We are a consumer brand selling winter fishing gear, and our customers set nets under lake ice. We want a net-laying torpedo made under contract: a battery-driven float that travels along the underside of the ice and tows a line from one hole to the next, so that a net can be pulled in after it.

1. Volume: 8,000 a year.
2. It tows 100 m of line. Normal drag is 4 N; it should manage a 1 kg pull (10 N) when the line snags.
3. 100 m at normal drag takes no more than 2.5 minutes.
4. The user starts and stops it from the first hole. The line is the only link, and steady towing must not stop it.
5. From on top of the ice, at dusk, the user can see where it is and whether it is running or stopped.
6. It passes a 180 mm drilled hole. It is at most 700 mm long and 2 kg with cells.
7. Supply is 12 V, at most 18 W at full pull, from cells sold in any village shop. Cells are changed with cold hands and no tools.
8. Sealing is IP68: 1 m of water for 30 minutes. It is carried in air down to -30 °C.
9. Water that does leak in can be let out on the ice with a screwdriver at most.
10. It survives a 100 N haul on the line and a 100 N pull on its front end.
11. Cost: at most €45 ex works, without cells.
12. The maker is a plastics moulder with a small metal shop. Its moulds have no unscrewing cores, and assembly is by hand.

**Design reasoning**

## What the ice and the line ask

Something must push against the ice with 4 N all the time and 10 N at a snag. At 100 m in 150 s the speed is at least 0.67 m/s. The only force that presses the torpedo to the ice is its own lift, so every gram counts twice: against the 2 kg limit and against grip.

| Choice | Taken | Alternative | Why it loses |
|---|---|---|---|
| Propulsion | two toothed wheels on one axle | propeller | it needs steering, and turns close to the line |
| Cells | two rows of four | one row of eight | four more cells in line add 246 mm: 866 mm against 700 |
| Hull | moulded ABS | aluminium tube, 2 mm wall | the tube alone weighs 570 g (π × 78 × 2 × 428 mm³ × 2.7 g/cm³), and post and fin cost extra pieces |
| Right-angle drive | crown gear | worm | at about 45% efficiency the same ratio gives 6 N, not 10 |
| Switch seal | closed latex tube | plunger in a sliding gland | a wet gland can freeze at -30 °C |

## Lift is the budget

Eight D cells in series give 12 V. The largest are 34.2 mm across; two side by side, with carrier and wall, fill a hull of 80 mm. At the narrowest bore, 72.4 mm, the cells clear the wall by 0.5 mm.

The hull displaces 2.15 l, and cap, nose and fittings bring the total to 2.79 l. At 1.77 kg with zinc-carbon cells, lift is (2.79 - 1.77) × 9.81 = 10 N. Alkaline cells of about 142 g would bring it to 2.19 kg and leave 6 N, so zinc-carbon is specified.

The wheels stand near the front and a skid wire carries the rear. The wheels' points have a 55° angle, so a snag asks for 10 × tan 27.5° = 5.2 N on them. The tow pulls 24 mm below the ice, and its tilting moment takes off another 10 × 24 / 428 = 0.6 N: 5.8 N in all. A hull 70 mm shorter would put only 4.4 N on the wheels, and they would slip at about 8 N.

So 70 mm of the hull, between cells and motor, are there for lift alone: (0.352 - 0.048) × 9.81 = 3.0 N. The bow floats its own weight, so it can stand further forward without upsetting the trim. Taken about the skid, the wheels get (4.4 × 358 + 3.0 × 376) / 428 = 6.3 N, and the skid keeps 3.7 N. Grip is then at most 6.3 / tan 27.5° = 12 N, or about 11 N once the tilting moment is taken off.

Cells and motor lie below the hull's axis to keep the skid upward. Both wheels turn together, 118 mm apart, which holds the course; an aluminium tab behind the fin is bent by hand to trim it.

## From 6,000 rpm to the ice

A brushed size 545 motor gives 20 mN m at 6,000 rpm and 1.5 A. It lies lengthwise, and three stages of module 0.8 follow: 12 to 33 on the crown gear, then 12 to 39 and 12 to 45, or 33.5 to 1.

- Torque: 0.020 × 33.5 × 0.8 = 0.54 N m, or 10 N at the 52 mm wheel radius.
- Speed: 179 rpm, or 0.97 m/s at a full 12 V. With sagging cells I expect 0.86 m/s at 4 N.
- Stall: 1.2 N m puts 1.2 / 0.018 = 67 N on the last mesh. With a form factor of 0.3, the acetal pinion sees 67 / (7 × 0.8 × 0.3) = 40 MPa, under its yield of about 65 MPa.

The gear frame rides on the axle. A plate 28 mm behind the axle stops it turning, with 1.2 / 0.028 = 43 N at stall. A sintered bush 10 mm long in each boss carries the 6 mm axle. A 100 N load shared by two bushes is 50 / (6 × 10) = 0.8 MPa.

An electronic cut-out on the board stops the motor when the current has stood above 1.8 A for a second, which lets a normal start pass. Full pull draws 1.5 A, slipping wheels about 1.6 A, and a stall on fresh cells 3 A. A resettable fuse for 1.25 A would not do: in ice water I expect it to hold 1.45 A, less than full pull, and to trip at 2.9 A, which tired cells may not give. A jammed motor would then go on heating in a closed plastic hull. A jam on tired cells may draw less than 1.8 A too, so the cut-out stops the motor in any case after 5 minutes, twice the longest run allowed. It then changes the green lamp for the flashing one, and holds until the switch is stepped round to run again.

## Switching by a jerk on the line

A bought pull switch steps through run, stop with flashing lamp, and off. Its cord leaves through a brass nipple into a latex tube that is tied shut at its far end, so nothing slides through a seal.

The tow line is hitched to the tube, and a slack bridle joins it to an eye on the hull. The latex carries the steady tow while 74 mm of spare cord lies loose inside. I estimate that the switch steps at 16 N, 1.6 times the 10 N of a snag and 1.45 times the 11 N at which the wheels slip, so steady towing should not step it. About 2 mm of cord stretch later the bridle is taut. In a 100 N haul the eye should take two thirds and the switch about 20 N. Even with all 100 N, the eye's two sides see 100 / (2 × 3.2 × 4.4) = 3.6 MPa.

Two clear domes on top hold a steady green lamp for running and a bright flashing one for stopped. The skid wire passes over them.

## Keeping water out, and letting it out

The cap seals with an O-ring of 2 mm cord in a 1.6 mm gap, a 20% squeeze. The moulds cannot unscrew, so the cap's outside thread is formed in a split mould, and the hull's inside thread is cut on the lathe. The O-ring's seat is bored in the same chucking, so that both run true.

A greased lip seal sits outboard of each bush. The nose and bosses are cemented. Leaked water runs forward through the motor plate to an M4 drain screw at the tip.

## Pieces and how they are made

| Pieces | Material | Process and what it asks |
|---|---|---|
| Hull | ABS | moulded on two long cores that meet at the deck's webs, so the bore is narrowest there; the front core is polished and tapers 0.4°, which leaves 1.7 mm of wall at the nose, where 0.5° would leave 1.2 mm; one turning operation |
| Nose, axle bosses, well lid, deck, motor plate, cradle | ABS | moulded; draft on the deep walls |
| Cap, cell carrier | PP | moulded; the carrier's lips need a flexible plastic |
| Lamp domes | PC | moulded clear |
| Gear case and cover | PA6-GF30 | moulded, parted at their joint |
| Crown gear, lay gear | PA6, acetal | moulded |
| Output gear | sintered steel | pressed, bore reamed, hub tapped |
| Pinion; nipple | brass C360 | turned and hobbed; turned |
| Axle | stainless 303 | turned, flats milled, ground for bushes and seals |
| Wheels | stainless 304, 0.8 mm | stamped in two crossing cuts, which leave sharp points; a pressed ring stiffens them |
| Hubs | brass C260 | turned, flats milled, staked into the wheels |
| Skid wire | stainless 304 | bent |
| Trim tab | aluminium 5052-H32 | stamped |
| Contacts; springs | brass C260; spring steel | stamped; coiled |
| Board | FR4 | etched and populated |

Motor, switch, bushes, seals, lamps, plugs and fasteners are bought.

## Leads, building and service

The board sits on a deck above the cells, with keyed sockets for hand assembly. The motor's leads run through a rigid duct above the cells; a fold in them lets the deck come out. Two springs on the deck meet two plates on the carrier, so a cell change unplugs nothing.

1. Gears, frame, motor and plate are joined and set into the nose.
2. The axle is passed through and lines up the bosses while their cement sets. The output gear's set screw is tightened through a hole in the plate.
3. The cradle is pushed on the motor, and the bow is cemented into the hull, which already holds nipple, lamps and trim tab.
4. The deck slides in on rails and takes two screws. The cord is threaded and its well closed.
5. Skid wire, wheels, carrier, cap and latex tube follow.

The lip seals can be prised out from outside. The bow is never reopened: a failed motor or gear scraps it and the hull, which I accept for a joint without screws or a gasket.

## Check against the brief

| Need | Verdict |
|---|---|
| 4 N drag | to be tested; grip about 11 N |
| 1 kg pull | to be tested; the motor gives 10 N, the wheels have 6.3 N of the 5.8 N that they need, and the cut-out lets 1.5 A pass |
| 100 m in 2.5 min | to be tested; 116 s expected |
| Start and stop by the line | under the ice, to be worked out and tested: the wheels slip at 11 N, so a stopping pull reaches 16 N only as a jerk of at least (16 - 11) / 1.77 = 2.8 m/s², and whether 100 m of line passes that on isn't shown; in air, missed: lifting by the line can start the wheels, and the water sensor against it is still to be worked out |
| Seen from above | to be tested |
| 180 mm hole | met: 158 mm circle over the wheels |
| 700 mm, 2 kg | met: 620 mm rigid, about 690 mm with the hanging tube; 1.77 kg with zinc-carbon cells; missed with alkaline ones, 2.19 kg |
| 12 V, 18 W | to be tested at 10 N: 12 × 1.5 = 18 W at the motor's rated torque, which gives 0.536 / 0.052 = 10.3 N only if the gears reach the 80% assumed; a jammed wheel draws 36 W for the second that the cut-out takes |
| Cell change by hand | to be tested with cold hands; no tools needed, with a vaned screw cap and a ring on the carrier |
| IP68, -30 °C | to be tested |
| Drain | met: one screw, with the cap loosened to let air in |
| 100 N at line and front | to be tested; eye 3.6 MPa, nose cement 100 / (π × 76 × 12.5) = 0.03 MPa |
| €45 | not costed; served by the one-piece moulded hull, stamped wheels, brushed motor and cemented bow |
| 8,000 a year by this maker | not shown: the hours for moulding, turning and hand assembly have to be worked out; no mould unscrews, but sintered gear, springs and populated board need outside suppliers |

Weak spots: lifting the torpedo by its line puts 17 N on it and steps the switch. From off, that starts the toothed wheels beside the user's hands. A water sensor must stop the motor in air and keep it off, even back in the water, until the switch is stepped round to run again there; it costs two more sealed contacts through the hull's underside, clear of air trapped under the ice. Their seal and their leads have to be worked out: the carrier clears the bore by less than 0.5 mm, so the leads can rise to the board only ahead of the cells, where the bow and its duct are pushed in after the contacts are set. Alkaline cells exceed 2 kg and cut the grip to about 9 N, short of a snag. That stays open: 0.19 kg must come off and the grip be worked out anew, or the buyer must be asked whether zinc-carbon cells alone will do. Heavier rechargeable cells, of about 165 g, would sink the tail, so the instructions exclude them.

The model that follows doesn't have the water sensor, and its board carries only the sockets: the parts of cut-out and flasher are still to be drawn. No release before sensor, cut-out and hull are costed against €45 and pass their tests: hung wet from the line and lowered back, started in the water after -30 °C with ice on the sensor's contacts, with a wheel jammed on fresh and tired cells, at a 10 N pull under ice, which must not step the switch, and at a jerk through 100 m of line, which must.

design.py (build123d, millimetres) builds the pieces and their assembly, and ends with product, the parts list, where each made piece names the folder of its shop programs. Its other words: bodies: what moves as one, the first standing still; joins: how the copies of a body hold; joints: a tree, each at 0 in the pose drawn; stops: copies that meet at the end of a range; couples: gears, screws, belts and cables; rolls: how it runs on the floor; springs: their two ends; cables: drawn only; order: each copy with the way it comes from, and how far; show: about six seconds of the product at work; comes_out: pulls right out; along: threaded on before the wire is fixed; bends: pressed aside as the other moves; in_place: wound, tied or threaded where it sits; yearly: how many are made in a year; spec: the ratings, loads, sizes and flows of such a product; lead: screwed in along its way; drives: what moves each axis; tools: tool points with their payload; balances: it walks, flies, swims or balances. Part 1 of 2:

FILE: design.py
"""Under-ice net-laying torpedo: a buoyant hull whose two toothed wheels crawl along the underside of the ice and tow a line."""

from collections import namedtuple
from math import acos, atan2, cos, degrees, hypot, pi, radians, sin, sqrt, tan

from build123d import *


# ---- Main sizes. x runs from the cap's fins to the drain screw; heights count from the hull's axis.
LENGTH, HULL_R = 620, 40
CAP_L, HULL_L, DRAIN_L = 31, 428, 4  # 70 of the hull, between cells and motor, are there for lift alone
NOSE_X = CAP_L + HULL_L
NOSE_L = LENGTH - NOSE_X - DRAIN_L
AXLE_AHEAD, AXLE_RISE, TRACK, WHEEL_R = 17, 8, 118, 52  # the axle lies ahead of the nose joint, raised toward the ice
AXLE_X, AXIS_Z = NOSE_X + AXLE_AHEAD, WHEEL_R - AXLE_RISE
DRAFT, SLIGHT_DRAFT = 1, 0.55
CORE_SLOPE, PIN_SLOPE = tan(radians(0.5)), tan(radians(SLIGHT_DRAFT))  # draft of the long cores and of the core pins
FRONT_SLOPE = tan(radians(0.4))  # draft of the hull's front core, the longest; it is polished, and leaves 1.7 of wall at the nose
TAP_D, TAP_PILOT, TAP_CLEAR, PILOT_L = 2.9, 2.3, 3.3, 10  # ISO 7049 ST2.9 screws

# ---- Hull, from its rear face
SEAL_R, SEAL_L, LEAD_IN = 38.35, 6.3, (1, 0.4)  # seat of the 73 x 2 O-ring, and the lead-in at each end
# The cap's thread, 76 x 3, moulded on the cap and cut in the hull: 0.3 of play at each crest, 0.7 along the axis
THREAD_R, THREAD_DEPTH, THREAD_PLAY, THREAD_FLANK, CAP_PITCH = 38.2, 1, 0.3, 30, 3
THREAD_X, THREAD_TURNS, HULL_LAND, CAP_LAND, RELIEF_X, RELIEF_W = 9.3, 3, 1.1, 0.75, 16.8, 3
BAY_X, BAY_R = 7.3, 37.25
WEB_X, WEB_T, WEB_Y, WEB_Z, WEB_BOSS_L = 129, 2.5, 21.5, 15, 8  # two webs take the deck's screws, where the two cores meet
RAIL_X, RAIL_Y, RAIL_T = 35, 28.3, 2.9  # the deck slides in on two rails
NOTCH_W, NOTCH_L = 6, 2.7  # under the front mouth, for the nose's key
POST_X, POST_L, POST_T, POST_TOP = 12, 23, 6, 62
WELL_X, WELL_L, WELL_W = 19, 14, 2.8  # the pull cord's way down into the hull
LID_T, LID_RIM, LID_PLUG = 1.2, 1.5, 0.8  # closes the well
EYE_X, EYE_Z, EYE_D, EYE_R = 5, 57, 3.6, 5
NIPPLE_Z, NIPPLE_D, BARREL_R, BARREL_L = 45.5, 5, 4.5, 10
LAMP_XS, LAMP_SEAT, LAMP_HOLE, DOME_R, DOME_H = (52, 67), 39.2, 9, 7.2, 9.9
FIN_X, FIN_APEX, FIN_END, FIN_TOP, FIN_T, ROOT_BLEND = 101, 118, 152, 61.5, 4.4, 0.8
TAB_L, TAB_H, TAB_T, TAB_R, TAB_GRIP, TAB_Z = 35, 18.4, 1, 0.8, 8, 41
GLUE_GAP = 0.2  # across a bonded seat
WIRE_D, WIRE_BEND, WIRE_REAR, WIRE_FRONT, WIRE_LEGS = 2, 3, (14.5, 68.8), (113, 60.6), (13.5, 9)

# ---- Cap, from its shoulder
SKIRT_L, CAP_CROWN, CAP_WALL, CAP_EDGE, PIP_R, PIP_H = 19, 27, 2.2, 3, 1.2, 0.5
CAP_BORE_R, CAP_SPIGOT_L, CAP_TURNS, CAP_PLAY = 35.5, 24, 2.5, 0.35
GROOVE_X, GROOVE_R, GROOVE_W, LAND_L = 3.6, 36.75, 2.6, 6  # the O-ring is squeezed 20%, 2.6 past the lead-in
VANES, VANE_TURN, VANE_TIP, VANE_ROOT = 6, 20, (33, 39, 2.6), (9, 39.3, 4.4)  # inner radius, outer radius, thickness
O_RING = (73, 2)

# ---- Nose, from its shoulder
OGIVE_END, TIP_R, TIP_T = (146, 16), 4.5, 4.8
NOSE_BORE = ((46, 35.2), (95, 27.5), (145.3, 14))
SPIGOT_L, SPIGOT_BORE_R, RECESS_R, RIB_W, RIB_R = 12.5, 36.1, 36.8, 2, 34.6  # a tapered spigot, cemented into the hull, with a recess for the motor plate
COLLAR_R, COLLAR_Y = 10.3, 41
BOSS_R, BOSS_L, BOSS_FLUTES = 10, 9.8, 10
SHANK_R, BOSS_SHANK = 8, 8  # cemented into the collar
SEAL_D, SEAL_W, BUSH_D, BUSH_L = 12, 4, 10, 10  # lip seal 6 x 12 x 4 and ISO 2795 bush 6 x 10 x 10
SEAL_OVER, BUSH_OVER, SEAL_BEAD = 0.2, 0.03, (0.1, 0.9)  # both are sold oversize; a bead keeps the seal in, and the seal the bush
BUSH_SEAT_D, CRUSH_RIBS, CRUSH_W, CRUSH_H = 9.95, 6, 1.4, 0.2  # the bush is pressed between ribs
# The M4 heat-set insert stands proud inside the sealing washer: the screw's head stops on it, with the washer squeezed 25%
INSERT_D, INSERT_L, INSERT_PROUD, WASHER_D, WASHER_T = 5, 6, 0.9, 8, 2
WASHER_SEAT_D, WASHER_SUNK = 8.4, 0.6  # the washer's seat in the tip

# ---- Axle and wheels
AXLE_D, AXLE_PLAY, AXLE_ENDS, FLAT_DEPTH, FLAT_L = 6, 0.05, (-70, 62), 0.5, 5
WHEEL_TEETH, WHEEL_ROOT_R, WHEEL_T = 38, 45, 0.8  # sharp points of 55 degrees
TOOTH_GULLET = 0.5  # a punch needs this radius
PAD_R, PAD_DEPTH, BEAD_R, BEAD_W, BEAD_H, EMBOSS_BEND = 16, 0.7, 37.5, 7.5, 1.1, 2
HUB_R, HUB_L, HUB_CHAMFER, HUB_SCREW_Z = 6, 7.4, 0.6, 4.6
NECK_R, NECK_FLATS, NECK_PLAY, HEAD_R, HEAD_T = 5.3, 8.2, 0.06, 5.8, 0.7
HUB_SEAT = WHEEL_T / 2 - PAD_DEPTH
WHEELS = ((-TRACK / 2, 0), (TRACK / 2, -90))  # y and turn; both are the same, with the hub toward -y

# ---- Gear train, 33.5 to 1; places count from the axle
MODULE, PRESSURE, SHIFT, BACKLASH, HOB_BACKLASH = 0.8, 20, 0.3, 0.1, 0.06
PINION_TEETH, CROWN_TEETH, LAY_TEETH, OUTPUT_TEETH = 12, 33, 39, 45
CROWN_AT, CROWN_FACE, CROWN_Y = (-6, -22), (13, 15.2), 3
PIN_D, PIN_L, GEAR_BORE, GEAR_Y = 4, 28, 4.2, 11
PINION_W, PINION_GAP = 5.5, 7
CROWN_PINION_W, LAY_PINION_W, LAY_W, OUTPUT_W, GEAR_WEB = 7, 8, 6, 7, 2.5
OUTPUT_HUB_R, OUTPUT_HUB_L, OUTPUT_WEB, OUTPUT_RIM_R, SET_SCREW_Y = 7, 11, 3, 14.5, 18

# ---- Gear frame and motor plate, from the axle
PLATE_T, PLATE_R = 2.5, RECESS_R - 0.25
FRAME_REAR, FRAME_IN, FRAME_T, FRAME_WALL = PLATE_T - AXLE_AHEAD - SPIGOT_L, 11.4, 2.5, 2
END_PLAY, CROWN_PLAY = 0.25, (0.4, 0.1)  # at each end of a gear; the crown gear's load presses it to the side with less
FRAME_OUTLINE = ((FRAME_REAR, -40), (-2, -40), (34, -37), (34, -7), (19, 22), (FRAME_REAR, 22))
FRAME_POSTS, POST_R = ((22.3, 9.4), (-20.5, -36.6), (-20, 18.6), (29.5, -32.8)), 3.2
FOOT_Y, FOOT_ZS, FOOT_L = 16, (-8, 9), 11.5

# ---- Motor, size 545, with the cradle that carries its rear end in the hull, and the duct for its leads
MOTOR_R, MOTOR_L, MOTOR_BOSS, MOTOR_SHAFT, MOTOR_HOLES, MOTOR_TAGS = 17.9, 50, (13, 3.5), (3.175, 13), 25, 26  # the RS-545's can is 35.8 across
MOTOR_X, MOTOR_Z = NOSE_X - SPIGOT_L, AXLE_RISE + CROWN_AT[1]
CRADLE_X, CRADLE_T, CRADLE_PLAY, CUP_L, CUP_GRIP = MOTOR_X - MOTOR_L, 1.8, 0.25, 9, 0.1
CRADLE_HOLES, CRADLE_HOLE_D = ((0, 21), (-22, 10), (22, 10)), 17
DUCT_AT, DUCT_D, DUCT_BORE, DUCT_L, DUCT_SEAT = (17, 27.5), 5, 4, 270, 12

# ---- Contacts: plates that slide into moulded guides and click behind two nibs
CONTACT_L, CONTACT_W, CONTACT_R, CONTACT_T, TAG_W, TAG_X, TAG_HOLE = 12, 13, 0.6, 0.4, 3.6, 8.2, 1.3
GUIDE_T, GUIDE_LAP, GUIDE_SLOT, GUIDE_PAD, NIB_H, NIB_L, NIB_W = 1, 1, 0.47, 0.8, 0.24, 1.6, 1.6
SPRING_D, SPRING_WIRE, SPRING_COILS, SPRING_FITTED, SPRING_FREE = 10, 0.8, 5, 9, 24  # 16 N on the longest cells, 7.5 N on the shortest
SUPPLY_Y, SUPPLY_Z = 7.5, 24  # the two plates on the carrier that meet two springs on the deck as the cap is screwed home
SUPPLY_D, SUPPLY_WIRE, SUPPLY_COILS, SUPPLY_FITTED, SUPPLY_FREE = 7, 0.6, 4, 7.5, 12  # 5.7 N each

# ---- Cell carrier, from its rear face; eight IEC R20 (D) cells, 32.3 to 34.2 across
CELL_D, CELL_L, CELLS_IN_ROW, CELL_Y, CELL_Z = 34.2, 61.5, 4, 18, -4.5
CARRIER_X, END_T, END_R, SPINE_T, FLANGE_T, FLANGE_HALF, BAY_H = CAP_L + CAP_SPIGOT_L, 2.4, 36.9, 1.6, 1.6, 27.2, 34.7
LIP_GAP, LIP_YS, LIP_L, LIP_STAGGER, LIP_WINDOW = 30, (22.6, 26.3), 7, 12, 4  # two lips snap behind each cell, and hold it with 2 to 4 N
CELLS_X = END_T + GUIDE_PAD + CONTACT_T
CARRIER_L = 2 * CELLS_X + CELLS_IN_ROW * CELL_L + SPRING_FITTED
LEAD_WAYS, GRIP_L, GRIP_H = ((4.2, 9.4), (4.2, -18.4)), 36, 20

# ---- Deck, switch and board, from the deck's rear end and underside
DECK_X, DECK_T, DECK_HALVES, TONGUE_L = CARRIER_X + 5.4, 2, (32.4, 31.6), 28
DECK_L = CAP_L + WEB_X - DECK_X
DECK_FOOT, DECK_WINDOW = (6, 8), (51, 50, 26)  # start and length of the feet on the rails; centre, length and width of the opening under the board
LUG_Y, LUG_Z, LUG_T = 25, 5.8, 3.5  # a 7.3 mm way for the driver runs aft from each lug
GUSSET_Y, GUSSET_L, GUSSET_T, TIE_RIB_H = 11.2, 11, 1.6, 4.6
SWITCH_X, SWITCH_Z, SWITCH_BODY, SWITCH_NECK, BRACKET_T = DECK_L, 10, (28, 26, 13), (8, 8), 2.4
PLUNGER_D, PLUNGER_OUT, STROKE, SWITCH_TAGS = 3, 14.5, 8, (-4, 0, 4)
RETURN_X, RETURN_L, RETURN_D, RETURN_WIRE = 2, 20, 5.4, 0.5  # the switch's return spring: 12 coils, 28 free, 3 to 6 N, 690 MPa at the stop
BOARD_X, BOARD_Z, BOARD_L, BOARD_W, BOARD_T, BOARD_R, BOARD_SCREW = 23.6, 5.6, 52, 42, 1.6, 2, 2.2
BOARD_HOLES = ((17, -17), (17, 17), (48, -17.5), (48, 17.5))
Series = namedtuple("Series", "pitch depth body height rim hole entry")
XH, PH = Series(2.5, 9.2, 7, 6.1, 2.4, 1, 5.5), Series(2, 6.25, 6, 4.8, 1.9, 0.75, 4.85)  # JST XH and PH side-entry sockets; a PH plug passes a lamp's hole
SOCKETS = {"cells": (XH, 2, 0, -1), "motor": (XH, 3, 11.5, -1), "switch": (XH, 3, -8.5, 1),
           "running lamp": (PH, 2, -9, -1), "locating lamp": (PH, 2, -16.5, -1)}  # series, poles, y, facing along x

# ---- Latex sleeve on the pull cord
SLEEVE_R, SLEEVE_BORE_R, SLEEVE_GRIP, BARB_R, BARB_L, CORD_D = 2.6, 1.5, 0.3, 2.1, 9, 1
SLEEVE_RUN, SLEEVE_BENDS, SLEEVE_SAG, SLEEVE_TAIL = 15, ((85, 26), (40, 34)), 42, 10
HITCH_AT = 0.79  # how far along it the tow line is hitched
KNOT_D, KNOT_L = 4.4, 11  # the cord's barrel knot swells the sleeve behind the hitch
BRIDLE_L, JERK_L = 191, 12  # from the tow knot to the eye, and to the hitch
CORD_STRETCH = 2  # what the nylon cord gives between the plunger's stop and a taut bridle


def polar(r, angle, centre=(0, 0)):
    return centre[0] + r * cos(radians(angle)), centre[1] + r * sin(radians(angle))


def bearing(start, end):
    return degrees(atan2(end[1] - start[1], end[0] - start[0]))


def meshed(turn, count, other, line):
    """The turn at which a gear of `other` teeth, lying in the direction `line`, meshes with one of `count` teeth."""
    return line + 180 - (turn - line) * count / other + 180 / other


# The layshaft lies where the centre distances of the two spur stages meet.
LAY_SPAN, OUTPUT_SPAN, CROWN_SPAN = MODULE * (PINION_TEETH + LAY_TEETH) / 2, MODULE * (PINION_TEETH + OUTPUT_TEETH) / 2, hypot(*CROWN_AT)
LAY_AT = polar(OUTPUT_SPAN, bearing((0, 0), CROWN_AT) + degrees(acos((OUTPUT_SPAN**2 + CROWN_SPAN**2 - LAY_SPAN**2) / (2 * OUTPUT_SPAN * CROWN_SPAN))))
LAY_TURN = meshed(0, OUTPUT_TEETH, PINION_TEETH, bearing((0, 0), LAY_AT))
CROWN_TURN = meshed(LAY_TURN, LAY_TEETH, PINION_TEETH, bearing(LAY_AT, CROWN_AT))
PINION_TURN = (CROWN_TURN - 180) * CROWN_TEETH / PINION_TEETH + 180 / PINION_TEETH
WAIST_R = BAY_R - (WEB_X - BAY_X) * CORE_SLOPE
AXLE_FLATS = ((SET_SCREW_Y, 180), *((y - HUB_SEAT - HUB_SCREW_Z, 180 + turn) for y, turn in WHEELS))  # y, direction


def bore_r(x):
    """The hull's bore ahead of the webs, at that distance from its rear face."""
    return WAIST_R + (x - WEB_X - WEB_T) * FRONT_SLOPE


def section(*points, plane=Plane.XZ):
    """A closed outline of straight lines."""
    with BuildSketch(plane) as outline:
        Polygon(*points, align=None)
    return outline.sketch


def spur_teeth(count, shift, backlash, z=0):
    """The outline of an involute gear, with a tooth on +x."""
    pitch, angle = MODULE * count / 2, radians(PRESSURE)
    base, root, tip = pitch * cos(angle), pitch + MODULE * (shift - 1.25), pitch + MODULE * (shift + 1)
    half = (MODULE * (pi / 2 + 2 * shift * tan(angle)) - backlash) / (2 * pitch) + tan(angle) - angle
    start = max(base, root)
    flank = [(r, degrees(half - tan(acos(base / r)) + acos(base / r))) for r in (start, (start + tip) / 2, tip)]
    foot, land, step = flank[0][1], flank[2][1], 360 / count
    with BuildSketch(Plane.XY.offset(z)) as outline:
        with BuildLine():
            for k in range(count):
                for side in (-1, 1):
                    ThreePointArc(*(polar(r, k * step + side * off) for r, off in flank))
                    if root < start:
                        Line(polar(root, k * step + side * foot), polar(start, k * step + side * foot))
                ThreePointArc(*(polar(tip, k * step + off) for off in (-land, 0, land)))
                ThreePointArc(*(polar(root, k * step + off) for off in (foot, step / 2, step - foot)))
        make_face()
    return outline.sketch


def thread_ridge(crest, land, start, turns):
    """A right-handed ridge about x, which starts on top; its foot reaches 0.3 under the root."""
    height = THREAD_DEPTH + 0.3
    foot, base = crest - height, land / 2 + height * tan(radians(THREAD_FLANK))
    with BuildPart() as ridge:
        with BuildLine() as path:
            Helix(CAP_PITCH, turns * CAP_PITCH, crest)
        sweep(section((foot, -base), (crest, -land / 2), (crest, land / 2), (foot, base)), path.line, is_frenet=True)
    return Plane((start, 0, 0), x_dir=(0, 0, 1), z_dir=(1, 0, 0)) * ridge.part


# ---------------------------------------------------------------- hull and top fitting


def hull_bore():
    """The room that the cores leave in the hull: cell bay and motor bay."""
    lead, flare = LEAD_IN
    mouth = (0, BAY_R + BAY_X * CORE_SLOPE)
    socket = ((HULL_L - lead, bore_r(HULL_L - lead)), (HULL_L, bore_r(HULL_L) + flare))
    with BuildPart() as room:
        revolve(section((0, 0), mouth, (WEB_X, WAIST_R), (WEB_X + WEB_T, WAIST_R), *socket, (HULL_L, 0)), Axis.X)
    return room.part


def hull_top_cuts():
    """What is sunk into the hull from above: cord well, lamp seat, holes for the skid wire and the trim tab's slot."""
    groove = WIRE_D + 0.3
    with BuildPart() as cuts:
        with BuildSketch(Plane.XY.offset(POST_TOP)):
            with Locations((WELL_X + WELL_L / 2, 0)):
                Rectangle(WELL_L, WELL_W)
        extrude(amount=WAIST_R - POST_TOP, taper=0.5)
        with BuildSketch(Plane.XY.offset(LAMP_SEAT)):
            with Locations((sum(LAMP_XS) / 2, 0)):
                SlotCenterToCenter(LAMP_XS[1] - LAMP_XS[0], 2 * DOME_R + 0.2)
        extrude(amount=2)
        with Locations(*((x, 0, LAMP_SEAT) for x in LAMP_XS)):
            Cylinder(LAMP_HOLE / 2, 4, align=(Align.CENTER, Align.CENTER, Align.MAX))
        for (x, z), leg in zip((WIRE_REAR, WIRE_FRONT), WIRE_LEGS):
            with Locations((x, 0, z - leg)):
                Cylinder((WIRE_D + GLUE_GAP) / 2, leg, align=(Align.CENTER, Align.CENTER, Align.MIN))
        extrude(section((FIN_X - 1, FIN_TOP), (FIN_X - 1, FIN_TOP - 2), (WIRE_FRONT[0] - 4, FIN_TOP - 2.5), (WIRE_FRONT[0] - 2, FIN_TOP - 4.5),
                        (WIRE_FRONT[0] + groove / 2, FIN_TOP - 4.5), (WIRE_FRONT[0] + groove / 2, FIN_TOP)), groove / 2, both=True)
        with BuildSketch(Plane.XY.offset(TAB_Z)):
            with Locations((FIN_X + TAB_GRIP, 0)):
                Rectangle(TAB_GRIP + 1, TAB_T + GLUE_GAP, align=(Align.MAX, Align.CENTER))
        extrude(amount=FIN_TOP - TAB_Z - 1, taper=-0.5)
    return cuts.part


def hull_moulding():
    root = HULL_R - 1
    with BuildPart() as hull:
        with BuildSketch(Plane.YZ):
            Circle(HULL_R)
        extrude(amount=HULL_L)
        # rear post with the tow eye and the nipple's barrel
        extrude(section((POST_X, root), (POST_X + POST_L + 0.5, root), (POST_X + POST_L, POST_TOP), (POST_X, POST_TOP)), POST_T / 2, both=True)
        with BuildSketch(Plane.XZ):
            with Locations((EYE_X, EYE_Z)):
                Circle(EYE_R)
                Rectangle(POST_X - EYE_X + 1, 2 * EYE_R, align=(Align.MIN, Align.CENTER))
                Circle(EYE_D / 2, mode=Mode.SUBTRACT)
        extrude(amount=FIN_T / 2, both=True)
        with BuildSketch(Plane.YZ.offset(POST_X)):
            with Locations((0, NIPPLE_Z)):
                Circle(BARREL_R)
        extrude(amount=BARREL_L)
        # sloping front fin
        extrude(section((FIN_X, root), (FIN_END, root), (FIN_APEX, FIN_TOP), (FIN_X, FIN_TOP)), FIN_T / 2, both=True)
        crest = hull.edges().filter_by(lambda edge: abs(abs(edge.center().Y) - FIN_T / 2) < 0.01 and edge.center().X > FIN_APEX and edge.center().Z > HULL_R + 1)
        fillet(crest, 1)
        tube = hull.faces().sort_by(SortBy.AREA)[-1]
        fillet([edge for wire in tube.inner_wires() for edge in wire.edges()], ROOT_BLEND)
        add(hull_bore(), mode=Mode.SUBTRACT)
        add(hull_top_cuts(), mode=Mode.SUBTRACT)
        with BuildSketch(Plane.YZ.offset(POST_X)):
            with Locations((0, NIPPLE_Z)):
                Circle((NIPPLE_D + GLUE_GAP) / 2)
        extrude(amount=WELL_X - POST_X + 0.5, mode=Mode.SUBTRACT)
        # rails for the deck, each ending in a web with a boss for a screw
        with BuildSketch(Plane.YZ.offset(WEB_X)) as rails:
            with Locations(*((side * (RAIL_Y + 4), WEB_Z) for side in (-1, 1))):
                Rectangle(8, RAIL_T, align=(Align.CENTER, Align.MAX))
        extrude(amount=RAIL_X - WEB_X, taper=SLIGHT_DRAFT)
        with BuildSketch(Plane.YZ.offset(WEB_X)):
            Circle(WAIST_R + 1)
            split(bisect_by=Plane.XZ.offset(-WEB_Z), keep=Keep.BOTTOM)
            Rectangle(2 * WEB_Y, 2 * HULL_R, mode=Mode.SUBTRACT)
            add(rails.sketch_local)
        extrude(amount=WEB_T)
        screws = [(side * LUG_Y, WEB_Z + LUG_Z) for side in (-1, 1)]
        with BuildSketch(Plane.YZ.offset(WEB_X + WEB_T)):
            for screw in screws:
                with Locations(Location(screw, bearing((0, 0), screw))):
                    Circle(POST_R - 0.2)
                    Rectangle(WAIST_R + 1 - hypot(*screw), 2 * POST_R - 0.8, align=(Align.MIN, Align.CENTER))
        extrude(amount=WEB_BOSS_L - WEB_T, taper=DRAFT)
        with Locations(*(Plane((WEB_X, *screw), z_dir=(-1, 0, 0)) for screw in screws)):
            CounterSinkHole(TAP_PILOT / 2, TAP_CLEAR / 2 + 0.2, WEB_BOSS_L, 90)
        with BuildSketch(Plane.YZ.offset(HULL_L)):
            with Locations((0, 1 - HULL_R)):
                Rectangle(NOTCH_W, 5)
        extrude(amount=-NOTCH_L, taper=DRAFT, mode=Mode.SUBTRACT)
    return hull.part


def seal_seat():
    """The O-ring's seat from the mouth inward: lead-in, plain bore, and a step that runs out past the bay's wall"""
    lead, flare = LEAD_IN
    return (0, SEAL_R + flare), (lead, SEAL_R), (SEAL_L, SEAL_R), (2 * BAY_X - SEAL_L, 2 * BAY_R - SEAL_R)


def make_hull():
    """The O-ring's seat is bored in one chucking with the thread, so that both run true to each other."""
    seat = seal_seat()
    with BuildPart() as hull:
        add(hull_moulding())
        revolve(section((0, 0), *seat, (seat[-1][0], 0)), Axis.X, mode=Mode.SUBTRACT)
        add(thread_ridge(THREAD_R, HULL_LAND, THREAD_X - 2 * CAP_PITCH, THREAD_TURNS + 2), mode=Mode.SUBTRACT)
        revolve(section((RELIEF_X, 0), (RELIEF_X, THREAD_R + 0.1), (RELIEF_X + RELIEF_W, THREAD_R + 0.1), (RELIEF_X + RELIEF_W, 0)), Axis.X, mode=Mode.SUBTRACT)
    return hull.part


def make_well_lid():
    with BuildPart() as lid:
        with BuildSketch():
            RectangleRounded(WELL_L + 2 * LID_RIM, POST_T - 0.4, 0.8)
        extrude(amount=LID_T, taper=DRAFT)
        with BuildSketch():
            Rectangle(WELL_L - GLUE_GAP, WELL_W - GLUE_GAP)
        extrude(amount=-LID_PLUG, taper=DRAFT)
    return lid.part


def make_lamp_dome():
    """A clear blister over a 5 mm LED, with a spigot into the hull."""
    tip_r, led_r, led_z, spigot_r = 3.7, 2.58, 5.9, (LAMP_HOLE - GLUE_GAP) / 2
    with BuildPart() as dome:
        with BuildSketch(Plane.XZ):
            with BuildLine():
                Polyline((led_r, led_z), (led_r + 0.06, 0.8), (3.05, 0.8), (3.1, -1.8), (spigot_r - 0.3, -1.8), (spigot_r, -1.4), (spigot_r, 0), (DOME_R, 0))
                RadiusArc((DOME_R, 0), (tip_r, DOME_H - tip_r), -7.5)
                CenterArc((0, DOME_H - tip_r), tip_r, 0, 90)
                Line((0, DOME_H), (0, led_z + led_r))
                CenterArc((0, led_z), led_r, 0, 90)
            make_face()
        revolve(axis=Axis.Z)
    return dome.part


def make_skid_wire():
    (x0, z0), (x1, z1) = WIRE_REAR, WIRE_FRONT
    with BuildPart() as wire:
        with BuildLine(Plane.XZ) as path:
            FilletPolyline((0, -WIRE_LEGS[0]), (0, 0), (x1 - x0, z1 - z0), (x1 - x0, z1 - z0 - WIRE_LEGS[1]), radius=WIRE_BEND)
        with BuildSketch(Plane.XY.offset(-WIRE_LEGS[0])):
            Circle(WIRE_D / 2)
        sweep(path=path.line)
    return wire.part


def make_trim_tab():
    with BuildPart() as tab:
        with BuildSketch():
            RectangleRounded(TAB_L, TAB_H, TAB_R, align=(Align.MIN, Align.MIN))
        extrude(amount=TAB_T)
    return tab.part


NIPPLE_SHANK, NIPPLE_BORE, NIPPLE_FLARE = WELL_X - POST_X + 0.5, 2, 0.7  # the flare spares the cord
NIPPLE_PROFILE = ((BARB_R - 0.4, BARB_L), (BARB_R + 0.2, BARB_L - 2.5), (BARB_R, BARB_L - 3.5), (BARB_R, 0), (NIPPLE_D / 2, 0),
                  (NIPPLE_D / 2, 0.4 - NIPPLE_SHANK), (NIPPLE_D / 2 - 0.4, -NIPPLE_SHANK))


def make_nipple():
    with BuildPart() as nipple:
        revolve(section((NIPPLE_BORE / 2, BARB_L), *NIPPLE_PROFILE, (NIPPLE_BORE / 2 + NIPPLE_FLARE, -NIPPLE_SHANK), (NIPPLE_BORE / 2, NIPPLE_FLARE - NIPPLE_SHANK)), Axis.Z)
    return nipple.part


# ---------------------------------------------------------------- cap and nose


def cap_bore():
    inner_r = CAP_BORE_R - (CAP_SPIGOT_L + SKIRT_L) * CORE_SLOPE
    with BuildPart() as room:
        with BuildSketch(Plane.XZ):
            with BuildLine():
                TangentArc((CAP_WALL - CAP_CROWN, 0), (CAP_WALL - SKIRT_L - 0.8, inner_r), tangent=(0, 1))
                Polyline((CAP_WALL - SKIRT_L - 0.8, inner_r), (CAP_SPIGOT_L, CAP_BORE_R), (CAP_SPIGOT_L, 0), (CAP_WALL - CAP_CROWN, 0))
            make_face()
        revolve(axis=Axis.X)
    return room.part


def make_cap():
    """The domed cap with its six vanes. Its spigot carries the O-ring and the thread, and its plain end starts the thread square and presses the carrier home."""
    land, root, (start, end) = SEAL_R - CAP_PLAY, THREAD_R - THREAD_PLAY - THREAD_DEPTH, (GROOVE_X - GROOVE_W / 2, GROOVE_X + GROOVE_W / 2)
    spigot = ((0, land), (start, land), (start, GROOVE_R), (end, GROOVE_R), (end, land), (LAND_L, land), (LAND_L, root), (RELIEF_X + RELIEF_W, root), (CAP_SPIGOT_L, root - 0.3))
    rim = (1 - SKIRT_L, HULL_R - SKIRT_L * tan(radians(DRAFT)))
    with BuildPart() as vane:
        for x, (near, far, thick) in ((-CAP_L, VANE_TIP), (2 - SKIRT_L, VANE_ROOT)):
            with BuildSketch(Plane.YZ.offset(x)):
                with Locations((0, (near + far) / 2)):
                    Rectangle(thick, far - near)
        loft(ruled=True)
        fillet(vane.edges().group_by(Axis.X)[0].filter_by(Axis.Y), 2)
        fillet(vane.edges().filter_by(lambda edge: abs(edge.center().Y) > 1 and edge.center().X < 1 - SKIRT_L), 0.8)
    with BuildPart() as cap:
        with BuildSketch(Plane.XZ) as outside:
            with BuildLine():
                TangentArc((-CAP_CROWN, 0), rim, tangent=(0, 1))
                Polyline(rim, (0, HULL_R), *spigot, (CAP_SPIGOT_L, 0), (-CAP_CROWN, 0))
            make_face()
            fillet(outside.vertices().sort_by_distance((*rim, 0))[0], CAP_EDGE)
        revolve(axis=Axis.X)
        for k in range(VANES):
            add(vane.part.rotate(Axis.X, k * 360 / VANES))
        play = (HULL_LAND - CAP_LAND) / 2 + THREAD_PLAY * tan(radians(THREAD_FLANK))  # shut, the ridge bears on the rear flank of the hull's groove
        add(thread_ridge(root + THREAD_DEPTH, CAP_LAND, THREAD_X - play - CAP_PITCH * VANE_TURN / 360, CAP_TURNS))
        with BuildSketch(Plane.YZ.offset(1 - CAP_CROWN)):  # the pip at the crown
            Circle(PIP_R)
        extrude(amount=-1 - PIP_H, taper=2 * DRAFT)
        add(cap_bore(), mode=Mode.SUBTRACT)
    return cap.part


def nose_bore():
    """The room inside the nose, with the drain hole at its tip."""
    floor, seat = NOSE_L - TIP_T, NOSE_L - WASHER_SUNK
    with BuildPart() as room:
        with BuildSketch(Plane.XZ):
            with BuildLine():
                Polyline((floor, 5), (floor, INSERT_D / 2), (seat, INSERT_D / 2), (seat, 0), (-SPIGOT_L, 0), (-SPIGOT_L, RECESS_R + 0.3), (0.5 - SPIGOT_L, RECESS_R),
                         (PLATE_T - SPIGOT_L, RECESS_R), (PLATE_T - SPIGOT_L, SPIGOT_BORE_R), NOSE_BORE[0])
                ogive = ThreePointArc(*NOSE_BORE)
                TangentArc(NOSE_BORE[2], (floor, 5), tangent=ogive % 1)
            make_face()
        revolve(axis=Axis.X)
    return room.part


def make_nose():
    """The ogive with its spigot, and two collars for the axle bosses."""
    spigot = [(x, bore_r(HULL_L + x) - GLUE_GAP / 2) for x in (-SPIGOT_L, 0)]
    with BuildPart() as nose:
        with BuildSketch(Plane.XZ):
            with BuildLine():
                ogive = TangentArc((0, HULL_R), OGIVE_END, tangent=polar(1, -0.6))
                TangentArc(OGIVE_END, (NOSE_L, TIP_R), tangent=ogive % 1)
                Polyline((NOSE_L, TIP_R), (NOSE_L, 0), (-SPIGOT_L, 0), *spigot, (0, HULL_R))
            make_face()
        revolve(axis=Axis.X)
        axle = Axis((AXLE_AHEAD, 0, AXLE_RISE), (0, 1, 0))
        half, mouth = Plane(axle.position), SHANK_R + GLUE_GAP / 2
        collar = ((0, 0), (COLLAR_R + 3, 0), (COLLAR_R, COLLAR_Y), (0, COLLAR_Y))
        port = ((0, 0), (mouth - COLLAR_Y * PIN_SLOPE, 0), (mouth, COLLAR_Y - 0.4), (mouth + 0.4, COLLAR_Y), (0, COLLAR_Y))
        for side in (-1, 1):
            revolve(section(*((r, side * y) for r, y in collar), plane=half), axle)
        fillet(nose.edges().filter_by(GeomType.BSPLINE), 1.5)
        for side in (-1, 1):
            revolve(section(*((r, side * y) for r, y in port), plane=half), axle, mode=Mode.SUBTRACT)
        add(nose_bore(), mode=Mode.SUBTRACT)
        with BuildSketch(Plane.YZ.offset(NOSE_L)):  # seat of the drain's washer
            Circle(WASHER_SEAT_D / 2)
        extrude(amount=-WASHER_SUNK, taper=DRAFT, mode=Mode.SUBTRACT)
        with BuildSketch(Plane.YZ):  # the key that clocks it in the hull
            with Locations((0, 1.5 - HULL_R)):
                Rectangle(NOTCH_W - GLUE_GAP, 2.6)
        extrude(amount=GLUE_GAP / 2 - NOTCH_L, taper=DRAFT)
        add(nose_rib())
    return nose.part


def nose_rib():
    """The rib under the nose's crown that clocks the motor plate; it runs out into the wall."""
    with BuildPart() as rib:
        with BuildSketch(Plane.YZ.offset(-SPIGOT_L)):
            with Locations((0, RIB_R)):
                Rectangle(RIB_W, 3, align=(Align.CENTER, Align.MIN))
        extrude(amount=NOSE_L / 2, taper=-SLIGHT_DRAFT)
        add(nose_bore(), mode=Mode.INTERSECT)
    return rib.part


SEAL_Z = BOSS_L - SEAL_BEAD[1] - SEAL_W
BUSH_Z, LEDGE_R = SEAL_Z - BUSH_L, AXLE_D / 2 + 0.6


def make_axle_boss():
    """The fluted boss that holds a bush and a seal."""
    tip = SHANK_R - BOSS_SHANK * PIN_SLOPE
    shank = ((SHANK_R, 0), (tip, 0.6 - BOSS_SHANK), (tip - 0.6, -BOSS_SHANK))
    bead, bore = (SEAL_D - SEAL_BEAD[0]) / 2, BUSH_SEAT_D / 2 + CRUSH_H
    seats = ((bead + 0.3, BOSS_L), (bead, BOSS_L - 0.5), (bead + SEAL_BEAD[0], SEAL_Z + SEAL_W), (bead, SEAL_Z), (bore + BUSH_L * PIN_SLOPE, SEAL_Z), (bore, BUSH_Z))
    with BuildPart() as boss:
        with BuildSketch():
            Circle(BOSS_R)
        extrude(amount=BOSS_L, taper=DRAFT)
        fillet(boss.edges().sort_by(Axis.Z)[-1], 1.5)
        with PolarLocations(BOSS_R + 0.9, BOSS_FLUTES):
            Cone(1.5, 1.8, BOSS_L, align=(Align.CENTER, Align.CENTER, Align.MIN), mode=Mode.SUBTRACT)
        revolve(section((0, 0), *shank, (0, -BOSS_SHANK)), Axis.Z)
        revolve(section((0, BOSS_L), *seats, (LEDGE_R, BUSH_Z), (LEDGE_R, BUSH_Z - 1.6), (BUSH_D / 2, BUSH_Z - 1.6), (BUSH_D / 2 + 0.2, -BOSS_SHANK), (0, -BOSS_SHANK)), Axis.Z, mode=Mode.SUBTRACT)
        with BuildSketch(Plane.XY.offset(BUSH_Z)):
            with PolarLocations(bore, CRUSH_RIBS):
                Rectangle(1, CRUSH_W)
            Circle(BUSH_SEAT_D / 2, mode=Mode.SUBTRACT)
        extrude(amount=BUSH_L - 0.5)
    return boss.part


# ---------------------------------------------------------------- axle and wheels

AXLE_CHAMFER = 0.6


def make_axle():
    """Along z, which points to the near wheel."""
    radius, (far, near) = (AXLE_D - AXLE_PLAY) / 2, sorted(-y for y in AXLE_ENDS)
    with BuildPart() as axle:
        with Locations((0, 0, far)):
            Cylinder(radius, near - far, rotation=(0, 0, 180), align=(Align.CENTER, Align.CENTER, Align.MIN))
        chamfer(axle.edges().filter_by(GeomType.CIRCLE), AXLE_CHAMFER)
        for y, direction in AXLE_FLATS:  # seats of the three screws
            with Locations(Location((*polar(AXLE_D / 2 - FLAT_DEPTH, direction), -y), direction)):
                Box(2, AXLE_D, FLAT_L, align=(Align.MIN, Align.CENTER, Align.CENTER), mode=Mode.SUBTRACT)
    return axle.part


def wheel_face(side, reach):
    """The upper (1) or lower (-1) face of the embossed sheet, from the axis outward: sunk centre, raised ring, flat rim."""
    middle = ((0, -PAD_DEPTH), (PAD_R, -PAD_DEPTH), (PAD_R + 2.5, 0), (BEAD_R - BEAD_W / 2, 0), (BEAD_R - 1.2, BEAD_H), (BEAD_R + 1.2, BEAD_H), (BEAD_R + BEAD_W / 2, 0), (reach, 0))
    with BuildLine() as line:
        FilletPolyline(*middle, radius=EMBOSS_BEND)
    return line.wire().offset_2d(WHEEL_T / 2, side=Side.LEFT if side > 0 else Side.RIGHT, closed=False)


def wheel_corners():
    """Points and gullets of the saw teeth in turn; the first point stands straight down."""
    step = 360 / WHEEL_TEETH
    return [polar(r, -90 + (k + part) * step) for k in range(WHEEL_TEETH) for r, part in ((WHEEL_R, 0), (WHEEL_ROOT_R, 0.5))]


def make_wheel():
    reach = WHEEL_R + 2
    with BuildPart() as wheel:
        with BuildSketch(Plane.XZ):
            with BuildLine():
                add([wheel_face(1, reach), wheel_face(-1, reach)])
                Line((0, -PAD_DEPTH - WHEEL_T / 2), (0, -PAD_DEPTH + WHEEL_T / 2))
                Line((reach, -WHEEL_T / 2), (reach, WHEEL_T / 2))
            make_face()
        revolve(axis=Axis.Z)
        with BuildSketch() as outline:
            Polygon(*wheel_corners(), align=None)
            fillet([v for v in outline.vertices() if hypot(v.X, v.Y) < WHEEL_ROOT_R + 0.01], TOOTH_GULLET)
        extrude(amount=5, both=True, mode=Mode.INTERSECT)
        with BuildSketch():  # the flats take the hub's torque
            Circle(NECK_R + NECK_PLAY / 2)
            Rectangle(2 * HUB_R, NECK_FLATS + NECK_PLAY, mode=Mode.INTERSECT)
        extrude(amount=5, both=True, mode=Mode.SUBTRACT)
    return wheel.part


def hub_body(neck):
    """The hub before it is staked, with a flatted neck of that length."""
    with BuildPart() as hub:
        revolve(section((AXLE_D / 2, 0), (HUB_R, 0), (HUB_R, HUB_L - HUB_CHAMFER), (HUB_R - HUB_CHAMFER, HUB_L), (AXLE_D / 2 + 0.3, HUB_L), (AXLE_D / 2, HUB_L - 0.3)), Axis.Z)
        with BuildSketch():
            Circle(NECK_R)
            Rectangle(2 * HUB_R, NECK_FLATS, mode=Mode.INTERSECT)
            Circle(AXLE_D / 2, mode=Mode.SUBTRACT)
        extrude(amount=-neck)
        with BuildSketch(Plane.YZ):  # M3
            with Locations((0, HUB_SCREW_Z)):
                Circle(1.5)
        extrude(amount=-HUB_R, mode=Mode.SUBTRACT)
    return hub.part


def make_hub():
    with BuildPart() as hub:
        add(hub_body(WHEEL_T))
        with BuildSketch(Plane.XY.offset(-WHEEL_T)):  # staked over the wheel
            Circle(HEAD_R)
            Circle(AXLE_D / 2, mode=Mode.SUBTRACT)
        extrude(amount=-HEAD_T)
    return hub.part


# ---------------------------------------------------------------- gear train

PINION_BORE = 3.15  # pressed on the motor's 3.175 shaft
PINION_TIP_R, LAY_RIM_R = MODULE * (PINION_TEETH / 2 + SHIFT + 1), MODULE * (LAY_TEETH / 2 - SHIFT - 4)
CROWN_ROOT = CROWN_Y + MODULE * (PINION_TEETH / 2 + SHIFT + 1.25)


def make_pinion():
    with BuildPart() as pinion:
        extrude(spur_teeth(PINION_TEETH, SHIFT, HOB_BACKLASH), PINION_W)
        Hole(PINION_BORE / 2)
    return pinion.part


def crown_tooth(radius):
    """A face-gear tooth at that radius: the rack that the pinion rolls on there."""
    nominal, angle = MODULE * CROWN_TEETH / 2, radians(PRESSURE)
    lean, rolling = acos(nominal * cos(angle) / radius), radius * PINION_TEETH / CROWN_TEETH
    pinion = 2 * rolling * ((pi / 2 + 2 * SHIFT * tan(angle)) / PINION_TEETH + tan(angle) - angle - tan(lean) + lean)
    half = lambda z: (2 * pi * radius / CROWN_TEETH - pinion - BACKLASH) / 2 + (z - CROWN_Y - rolling) * tan(lean)
    tip = CROWN_ROOT - 2.25 * MODULE
    return section((-half(tip), tip), (half(tip), tip), (half(CROWN_ROOT), CROWN_ROOT), (-half(CROWN_ROOT), CROWN_ROOT), plane=Plane.YZ.offset(radius))


def make_crown_gear():
    back, end = CROWN_ROOT + GEAR_WEB, CROWN_Y + GEAR_Y
    with BuildPart() as tooth:
        loft([crown_tooth(radius) for radius in CROWN_FACE], ruled=True)
    with BuildPart() as gear:
        revolve(section((0, CROWN_PINION_W), (PINION_TIP_R + 0.1, CROWN_PINION_W), (PINION_TIP_R + 0.2, CROWN_ROOT), (CROWN_FACE[1] + 0.2, CROWN_ROOT), (CROWN_FACE[1] + 0.15, back),
                        (4.1, back), (4, end), (0, end)), Axis.Z)
        extrude(spur_teeth(PINION_TEETH, SHIFT, BACKLASH), CROWN_PINION_W)
        with PolarLocations(0, CROWN_TEETH):
            add(tooth.part)
        Hole(GEAR_BORE / 2)
    return gear.part


def make_lay_gear():
    top = LAY_PINION_W + LAY_W
    with BuildPart() as gear:
        extrude(spur_teeth(PINION_TEETH, SHIFT, BACKLASH), LAY_PINION_W)
        extrude(spur_teeth(LAY_TEETH, -SHIFT, BACKLASH, LAY_PINION_W), LAY_W)
        revolve(section((4.3, LAY_PINION_W + GEAR_WEB), (LAY_RIM_R - 0.1, LAY_PINION_W + GEAR_WEB), (LAY_RIM_R, top), (4.2, top)), Axis.Z, mode=Mode.SUBTRACT)
        Hole(GEAR_BORE / 2)
    return gear.part


def make_output_gear():
    with BuildPart() as gear:
        extrude(spur_teeth(OUTPUT_TEETH, -SHIFT, BACKLASH), OUTPUT_W)
        with BuildSketch():
            Circle(OUTPUT_HUB_R)
        extrude(amount=-OUTPUT_HUB_L)
        with BuildSketch(Plane.XY.offset(OUTPUT_W)):
            Circle(OUTPUT_RIM_R)
        extrude(amount=OUTPUT_WEB - OUTPUT_W, mode=Mode.SUBTRACT)
        Hole(AXLE_D / 2)
        with BuildSketch(Plane.YZ):  # M4
            with Locations((0, GEAR_Y - SET_SCREW_Y)):
                Circle(2)
        extrude(amount=-OUTPUT_HUB_R, mode=Mode.SUBTRACT)
    return gear.part


def frame_outline(inset):
    """The gear frame seen along the axle, drawn in by `inset` and carried on past its open rear."""
    with BuildSketch() as outline:
        Polygon(*((x - 20 if x == FRAME_REAR else x, y) for x, y in FRAME_OUTLINE), align=None)
        fillet([v for v in outline.vertices() if v.X > FRAME_REAR], 4.5)
        if inset:
            offset(amount=-inset)
    return outline.sketch


def frame_half(side, bosses, screw_d):
    """One half of the gear frame, from the joint plane toward z = side; `bosses` are (place, radius, free end, bore, blind)."""
    outer, up = FRAME_IN + FRAME_T, (0, 0, side)
    with BuildPart() as half:
        extrude(frame_outline(0), outer, dir=up, taper=DRAFT)
        add(frame_room(side), mode=Mode.SUBTRACT)
        split(bisect_by=Plane.YZ.offset(FRAME_REAR))
        for y in FOOT_ZS:  # feet for the motor plate's screws
            with BuildSketch(Plane.YZ.offset(FRAME_REAR)):
                with Locations((y, side * FOOT_Y)):
                    Circle(POST_R - 0.2)
                Polygon((y - POST_R, side * (outer - 0.5)), (y + POST_R, side * (outer - 0.5)), (y + POST_R - 0.25, side * (FOOT_Y + 0.4)), (y - POST_R + 0.25, side * (FOOT_Y + 0.4)), align=None)
            extrude(amount=FOOT_L)
            with BuildSketch(Plane.YZ.offset(FRAME_REAR)):
                with Locations((y, side * FOOT_Y)):
                    Circle(TAP_PILOT / 2)
            extrude(amount=PILOT_L, mode=Mode.SUBTRACT)
        posts = [(at, POST_R - 0.3, 0, screw_d, PILOT_L if screw_d < TAP_D else None) for at in FRAME_POSTS]
        for (x, y), radius, end, bore, floor in posts + bosses:
            axis, plane = Axis((x, y, 0), (0, 0, 1)), Plane((x, y, 0), x_dir=(1, 0, 0), z_dir=(0, -side, 0))
            top = max(outer, floor + 1.5) if floor else outer
            flare = (FRAME_IN - end) * tan(radians(DRAFT))
            revolve(section((0, end), (radius, end), (radius + flare, FRAME_IN), (radius + flare, outer - 0.2), (radius + flare - 0.3, top), (0, top), plane=plane), axis)
            depth = floor or outer
            mouth = bore / 2 + (depth - end) * PIN_SLOPE
            revolve(section((0, end), (mouth + 0.3, end), (mouth, end + 0.3), (bore / 2, depth), (0, depth), plane=plane), axis, mode=Mode.SUBTRACT)
    return half.part


def frame_room(side):
    """The room for the gears in one half."""
    with BuildPart() as room:
        extrude(frame_outline(FRAME_WALL), FRAME_IN, dir=(0, 0, side), taper=DRAFT)
    return room.part


PIN_SEAT = (PIN_D + 0.05, PIN_L / 2 + 0.3)


def make_gear_case():
    """The far half: it carries the output gear's hub, and its posts take the screws."""
    return frame_half(-1, [(CROWN_AT, 3.4, CROWN_Y + CROWN_PLAY[0], *PIN_SEAT), (LAY_AT, 3.8, GEAR_Y + END_PLAY, *PIN_SEAT),
                           ((0, 0), OUTPUT_HUB_R + 2, GEAR_Y + END_PLAY, 2 * OUTPUT_HUB_R + 0.2, None)], TAP_PILOT - 0.15)


def make_gear_cover():
    """The near half: its long bosses keep the lay gear and the output gear in line."""
    return frame_half(1, [(CROWN_AT, 3.8, GEAR_Y + CROWN_PLAY[1], *PIN_SEAT), (LAY_AT, 3.8, LAY_PINION_W + LAY_W - GEAR_Y + END_PLAY, *PIN_SEAT),
                          ((0, 0), 5.2, OUTPUT_WEB - GEAR_Y + END_PLAY, AXLE_D + 0.2, None)], TAP_CLEAR)


def make_motor_plate():
    """Its x is the torpedo's y, its y the height. The gear frame rides on the axle, and the plate takes its torque into the nose."""
    with BuildPart() as plate:
        with BuildSketch():
            Circle(PLATE_R)
            with Locations((0, MOTOR_Z)):
                Circle(MOTOR_BOSS[0] / 2 + 0.05, mode=Mode.SUBTRACT)
                with GridLocations(0, MOTOR_HOLES, 1, 2):
                    Circle(TAP_CLEAR / 2, mode=Mode.SUBTRACT)
            with Locations(*((side * FOOT_Y, AXLE_RISE + z) for side in (-1, 1) for z in FOOT_ZS)):
                Circle(TAP_CLEAR / 2, mode=Mode.SUBTRACT)
            with Locations((SET_SCREW_Y, AXLE_RISE)):  # for the set screw's key
                Circle(3.5, mode=Mode.SUBTRACT)
            with Locations(*(polar(PLATE_R - 8, angle) for angle in (-135, -45))):  # let water through to the drain
                Circle(3, mode=Mode.SUBTRACT)
            with Locations((0, RIB_R - 0.3)):  # notch for the nose's rib
                Rectangle(RIB_W + 0.2, 4, align=(Align.CENTER, Align.MIN), mode=Mode.SUBTRACT)
        extrude(amount=PLATE_T)
    return plate.part


CRADLE_R = bore_r(CRADLE_X - CRADLE_T - CAP_L) - CRADLE_PLAY


def make_motor_cradle():
    """Laid out like the motor plate, from the motor's rear face. Its cup is pushed onto the can, the motor's tags clock it, and its rim bears in the hull."""
    with BuildPart() as cradle:
        with BuildSketch():
            Circle(CRADLE_R)
        extrude(amount=-CRADLE_T)
        chamfer(cradle.edges().sort_by(Axis.Z)[0], 0.6)
        with BuildSketch():
            with Locations(*CRADLE_HOLES):
                Circle(CRADLE_HOLE_D / 2)
            with Locations(DUCT_AT):
                Circle((DUCT_D + GLUE_GAP) / 2)
            with Locations((0, MOTOR_Z)):
                Circle(MOTOR_BOSS[0] / 2 + 1)
                with GridLocations(MOTOR_TAGS, 0, 2, 1):
                    Rectangle(2, 4.1)
        extrude(amount=-CRADLE_T, mode=Mode.SUBTRACT)
        for (y, z), bore, length in (((0, MOTOR_Z), MOTOR_R + CRUSH_H, CUP_L), (DUCT_AT, (DUCT_D + GLUE_GAP) / 2, DUCT_SEAT - CRADLE_T)):
            slope = length * PIN_SLOPE
            wall = ((bore, 0), (bore + 1.7, 0), (bore + 1.7 - slope, length), (bore + slope + 0.4, length), (bore + slope, length - 1))
            revolve(section(*wall, plane=Plane((y, z, 0), x_dir=(1, 0, 0), z_dir=(0, -1, 0))), Axis((y, z, 0), (0, 0, 1)))
        with BuildSketch():  # ribs grip the can
            with Locations((0, MOTOR_Z)):
                with PolarLocations(MOTOR_R + CRUSH_H, CRUSH_RIBS):
                    Rectangle(1, CRUSH_W)
                Circle(MOTOR_R - CUP_GRIP / 2, mode=Mode.SUBTRACT)
        extrude(amount=CUP_L - 1, taper=SLIGHT_DRAFT)
    return cradle.part


# ---------------------------------------------------------------- cell carrier and deck


LEANING = Rot(0, SLIGHT_DRAFT, 0)  # a contact leans with the draft of its seat


def contact_guides(back, foot):
    """Holds a contact that lies on z = 0 and slides in from +x, on a wall of that thickness; the guides start so far short of its centre."""
    closed, mouth = -CONTACT_L / 2 - 0.05, CONTACT_L / 2 + 0.1
    with BuildPart() as guides:
        with BuildSketch(Plane.YZ.offset(-foot)):
            with Locations((0, -back)):
                Rectangle(CONTACT_W + 2 * GUIDE_T + 0.8, back + GUIDE_SLOT + GUIDE_T + 0.3, align=(Align.CENTER, Align.MIN))
        extrude(amount=foot + mouth + NIB_L, taper=SLIGHT_DRAFT)
        with BuildSketch(Plane.YZ.offset(-foot)):
            with Locations((0, foot * PIN_SLOPE)):
                Rectangle(CONTACT_W - 2 * GUIDE_LAP - 2 * (foot + mouth) * PIN_SLOPE, 4, align=(Align.CENTER, Align.MIN))
        extrude(amount=foot + CONTACT_L, taper=-SLIGHT_DRAFT, mode=Mode.SUBTRACT)
        slot = ((closed, -closed * PIN_SLOPE), (CONTACT_L, -CONTACT_L * PIN_SLOPE), (CONTACT_L, GUIDE_SLOT), (closed, GUIDE_SLOT))
        extrude(section(*slot), CONTACT_W / 2 + 0.05, both=True, mode=Mode.SUBTRACT)
        with BuildSketch(Plane.YZ):  # the laps cover only its inner half, so that it can flex over the nibs
            Rectangle(CONTACT_W + 0.1, 4, align=(Align.CENTER, Align.MIN))
        extrude(amount=CONTACT_L, taper=-SLIGHT_DRAFT, mode=Mode.SUBTRACT)
        for side in (-1, 1):
            nib = section((mouth, -0.3), (mouth + NIB_L, -0.3), (mouth + NIB_L, 0), (mouth + 0.4, NIB_H), (mouth, NIB_H), plane=Plane.XZ.offset(side * (TAG_W / 2 + 1.4)))
            extrude(LEANING * nib, NIB_W / 2, both=True)
    return guides.part


def carrier_seat(x, y, z, facing):
    """Where a contact lies in the carrier, facing forward (1) or aft (-1), with its tag to the outside."""
    return Plane((x, y, z), x_dir=(0, y, 0), z_dir=(facing, 0, 0)).location


PLUS_SEATS = [carrier_seat(CELLS_X - CONTACT_T, side * CELL_Y, CELL_Z, 1) for side in (-1, 1)]
MINUS_SEATS = [carrier_seat(CARRIER_L - CELLS_X + CONTACT_T, side * CELL_Y, CELL_Z, -1) for side in (-1, 1)]
SUPPLY_SEATS = [carrier_seat(CELLS_X - CONTACT_T, side * SUPPLY_Y, SUPPLY_Z, 1) for side in (-1, 1)]
DECK_SEATS = [Plane((CARRIER_X + CELLS_X + SUPPLY_FITTED + CONTACT_T - DECK_X, side * SUPPLY_Y, SUPPLY_Z - WEB_Z), x_dir=(0, 0, 1), z_dir=(-1, 0, 0)).location for side in (-1, 1)]
LIPS = [(CELLS_X + (k + 0.5) * CELL_L + side * LIP_STAGGER / 2, side, way) for k in range(CELLS_IN_ROW) for side in (-1, 1) for way in (-1, 1)]  # x, bay, upper or lower

def make_cell_carrier():
    """A bay for four cells on each side of a spine. Every face leans away from the spine, where the mould parts."""
    half = BAY_H / 2
    with BuildPart() as carrier:
        for side in (-1, 1):
            spine = Plane((CARRIER_L / 2, 0, CELL_Z), x_dir=(1, 0, 0), z_dir=(0, side, 0))
            with BuildSketch(spine):
                Rectangle(CARRIER_L, BAY_H + 2 * FLANGE_T)
            extrude(amount=FLANGE_HALF, taper=SLIGHT_DRAFT)
            with BuildSketch(spine.offset(SPINE_T / 2)):
                Rectangle(CARRIER_L - 2 * END_T + SPINE_T * PIN_SLOPE, BAY_H + SPINE_T * PIN_SLOPE)
            extrude(amount=FLANGE_HALF, taper=-SLIGHT_DRAFT, mode=Mode.SUBTRACT)
        add(carrier_end())
        with BuildSketch(Plane.XZ):  # finger ring, which stands out of the hull's mouth
            with Locations((-GRIP_L + GRIP_H / 2, CELL_Z)):
                Circle(GRIP_H / 2)
                Rectangle(GRIP_L - GRIP_H / 2 + 1, GRIP_H / 2, align=(Align.MIN, Align.CENTER))
                Circle(GRIP_H / 2 - 3, mode=Mode.SUBTRACT)
        extrude(amount=1.2, both=True)
        for x, side, way in LIPS:  # each lip is moulded through a window in the spine
            lip = ((0, half), (LIP_YS[0], half - LIP_YS[0] * PIN_SLOPE), (LIP_YS[1], LIP_GAP / 2), (FLANGE_HALF - 0.4, LIP_GAP / 2), (FLANGE_HALF, LIP_GAP / 2 + 0.6), (FLANGE_HALF, half + 0.8), (0, half + 0.8))
            extrude(section(*((side * y, CELL_Z + way * z) for y, z in lip), plane=Plane.YZ.offset(x)), LIP_L / 2, both=True)
            with Locations((x, 0, CELL_Z + way * (half - LIP_WINDOW / 2))):
                Box(LIP_L + 1, SPINE_T + 0.4, LIP_WINDOW, mode=Mode.SUBTRACT)
        for seats, foot in ((PLUS_SEATS + MINUS_SEATS, CELL_Y), (SUPPLY_SEATS, SUPPLY_Y)):
            with Locations(*seats):
                add(contact_guides(GUIDE_PAD + 1, foot))
    return carrier.part


def carrier_end():
    """The carrier's rear wall: a disc that centres it in the hull, and on which the cap's spigot bears."""
    lean = HULL_R * PIN_SLOPE
    with BuildPart() as end:
        extrude(section((0, 0), (lean, -HULL_R), (END_T - lean, -HULL_R), (END_T, 0), (END_T - lean, HULL_R), (lean, HULL_R), plane=Plane.XY), HULL_R, both=True)
        with BuildSketch(Plane.YZ):
            Circle(END_R)
        extrude(amount=END_T, mode=Mode.INTERSECT)
    return end.part


def make_contact():
    with BuildPart() as contact:
        with BuildSketch():
            RectangleRounded(CONTACT_L, CONTACT_W, CONTACT_R)
            with Locations((TAG_X / 2, 0)):
                SlotCenterToCenter(TAG_X, TAG_W)
            with Locations((TAG_X, 0)):
                Circle(TAG_HOLE / 2, mode=Mode.SUBTRACT)
        extrude(amount=CONTACT_T)
    return contact.part


def coil_spring(outside, wire, length):
    with BuildPart() as spring:
        with BuildSketch():
            Circle(outside / 2)
            Circle(outside / 2 - wire, mode=Mode.SUBTRACT)
        extrude(amount=length)
    return spring.part


def make_cell_spring():
    return coil_spring(SPRING_D, SPRING_WIRE, SPRING_FITTED)


def make_supply_spring():
    return coil_spring(SUPPLY_D, SUPPLY_WIRE, SUPPLY_FITTED)
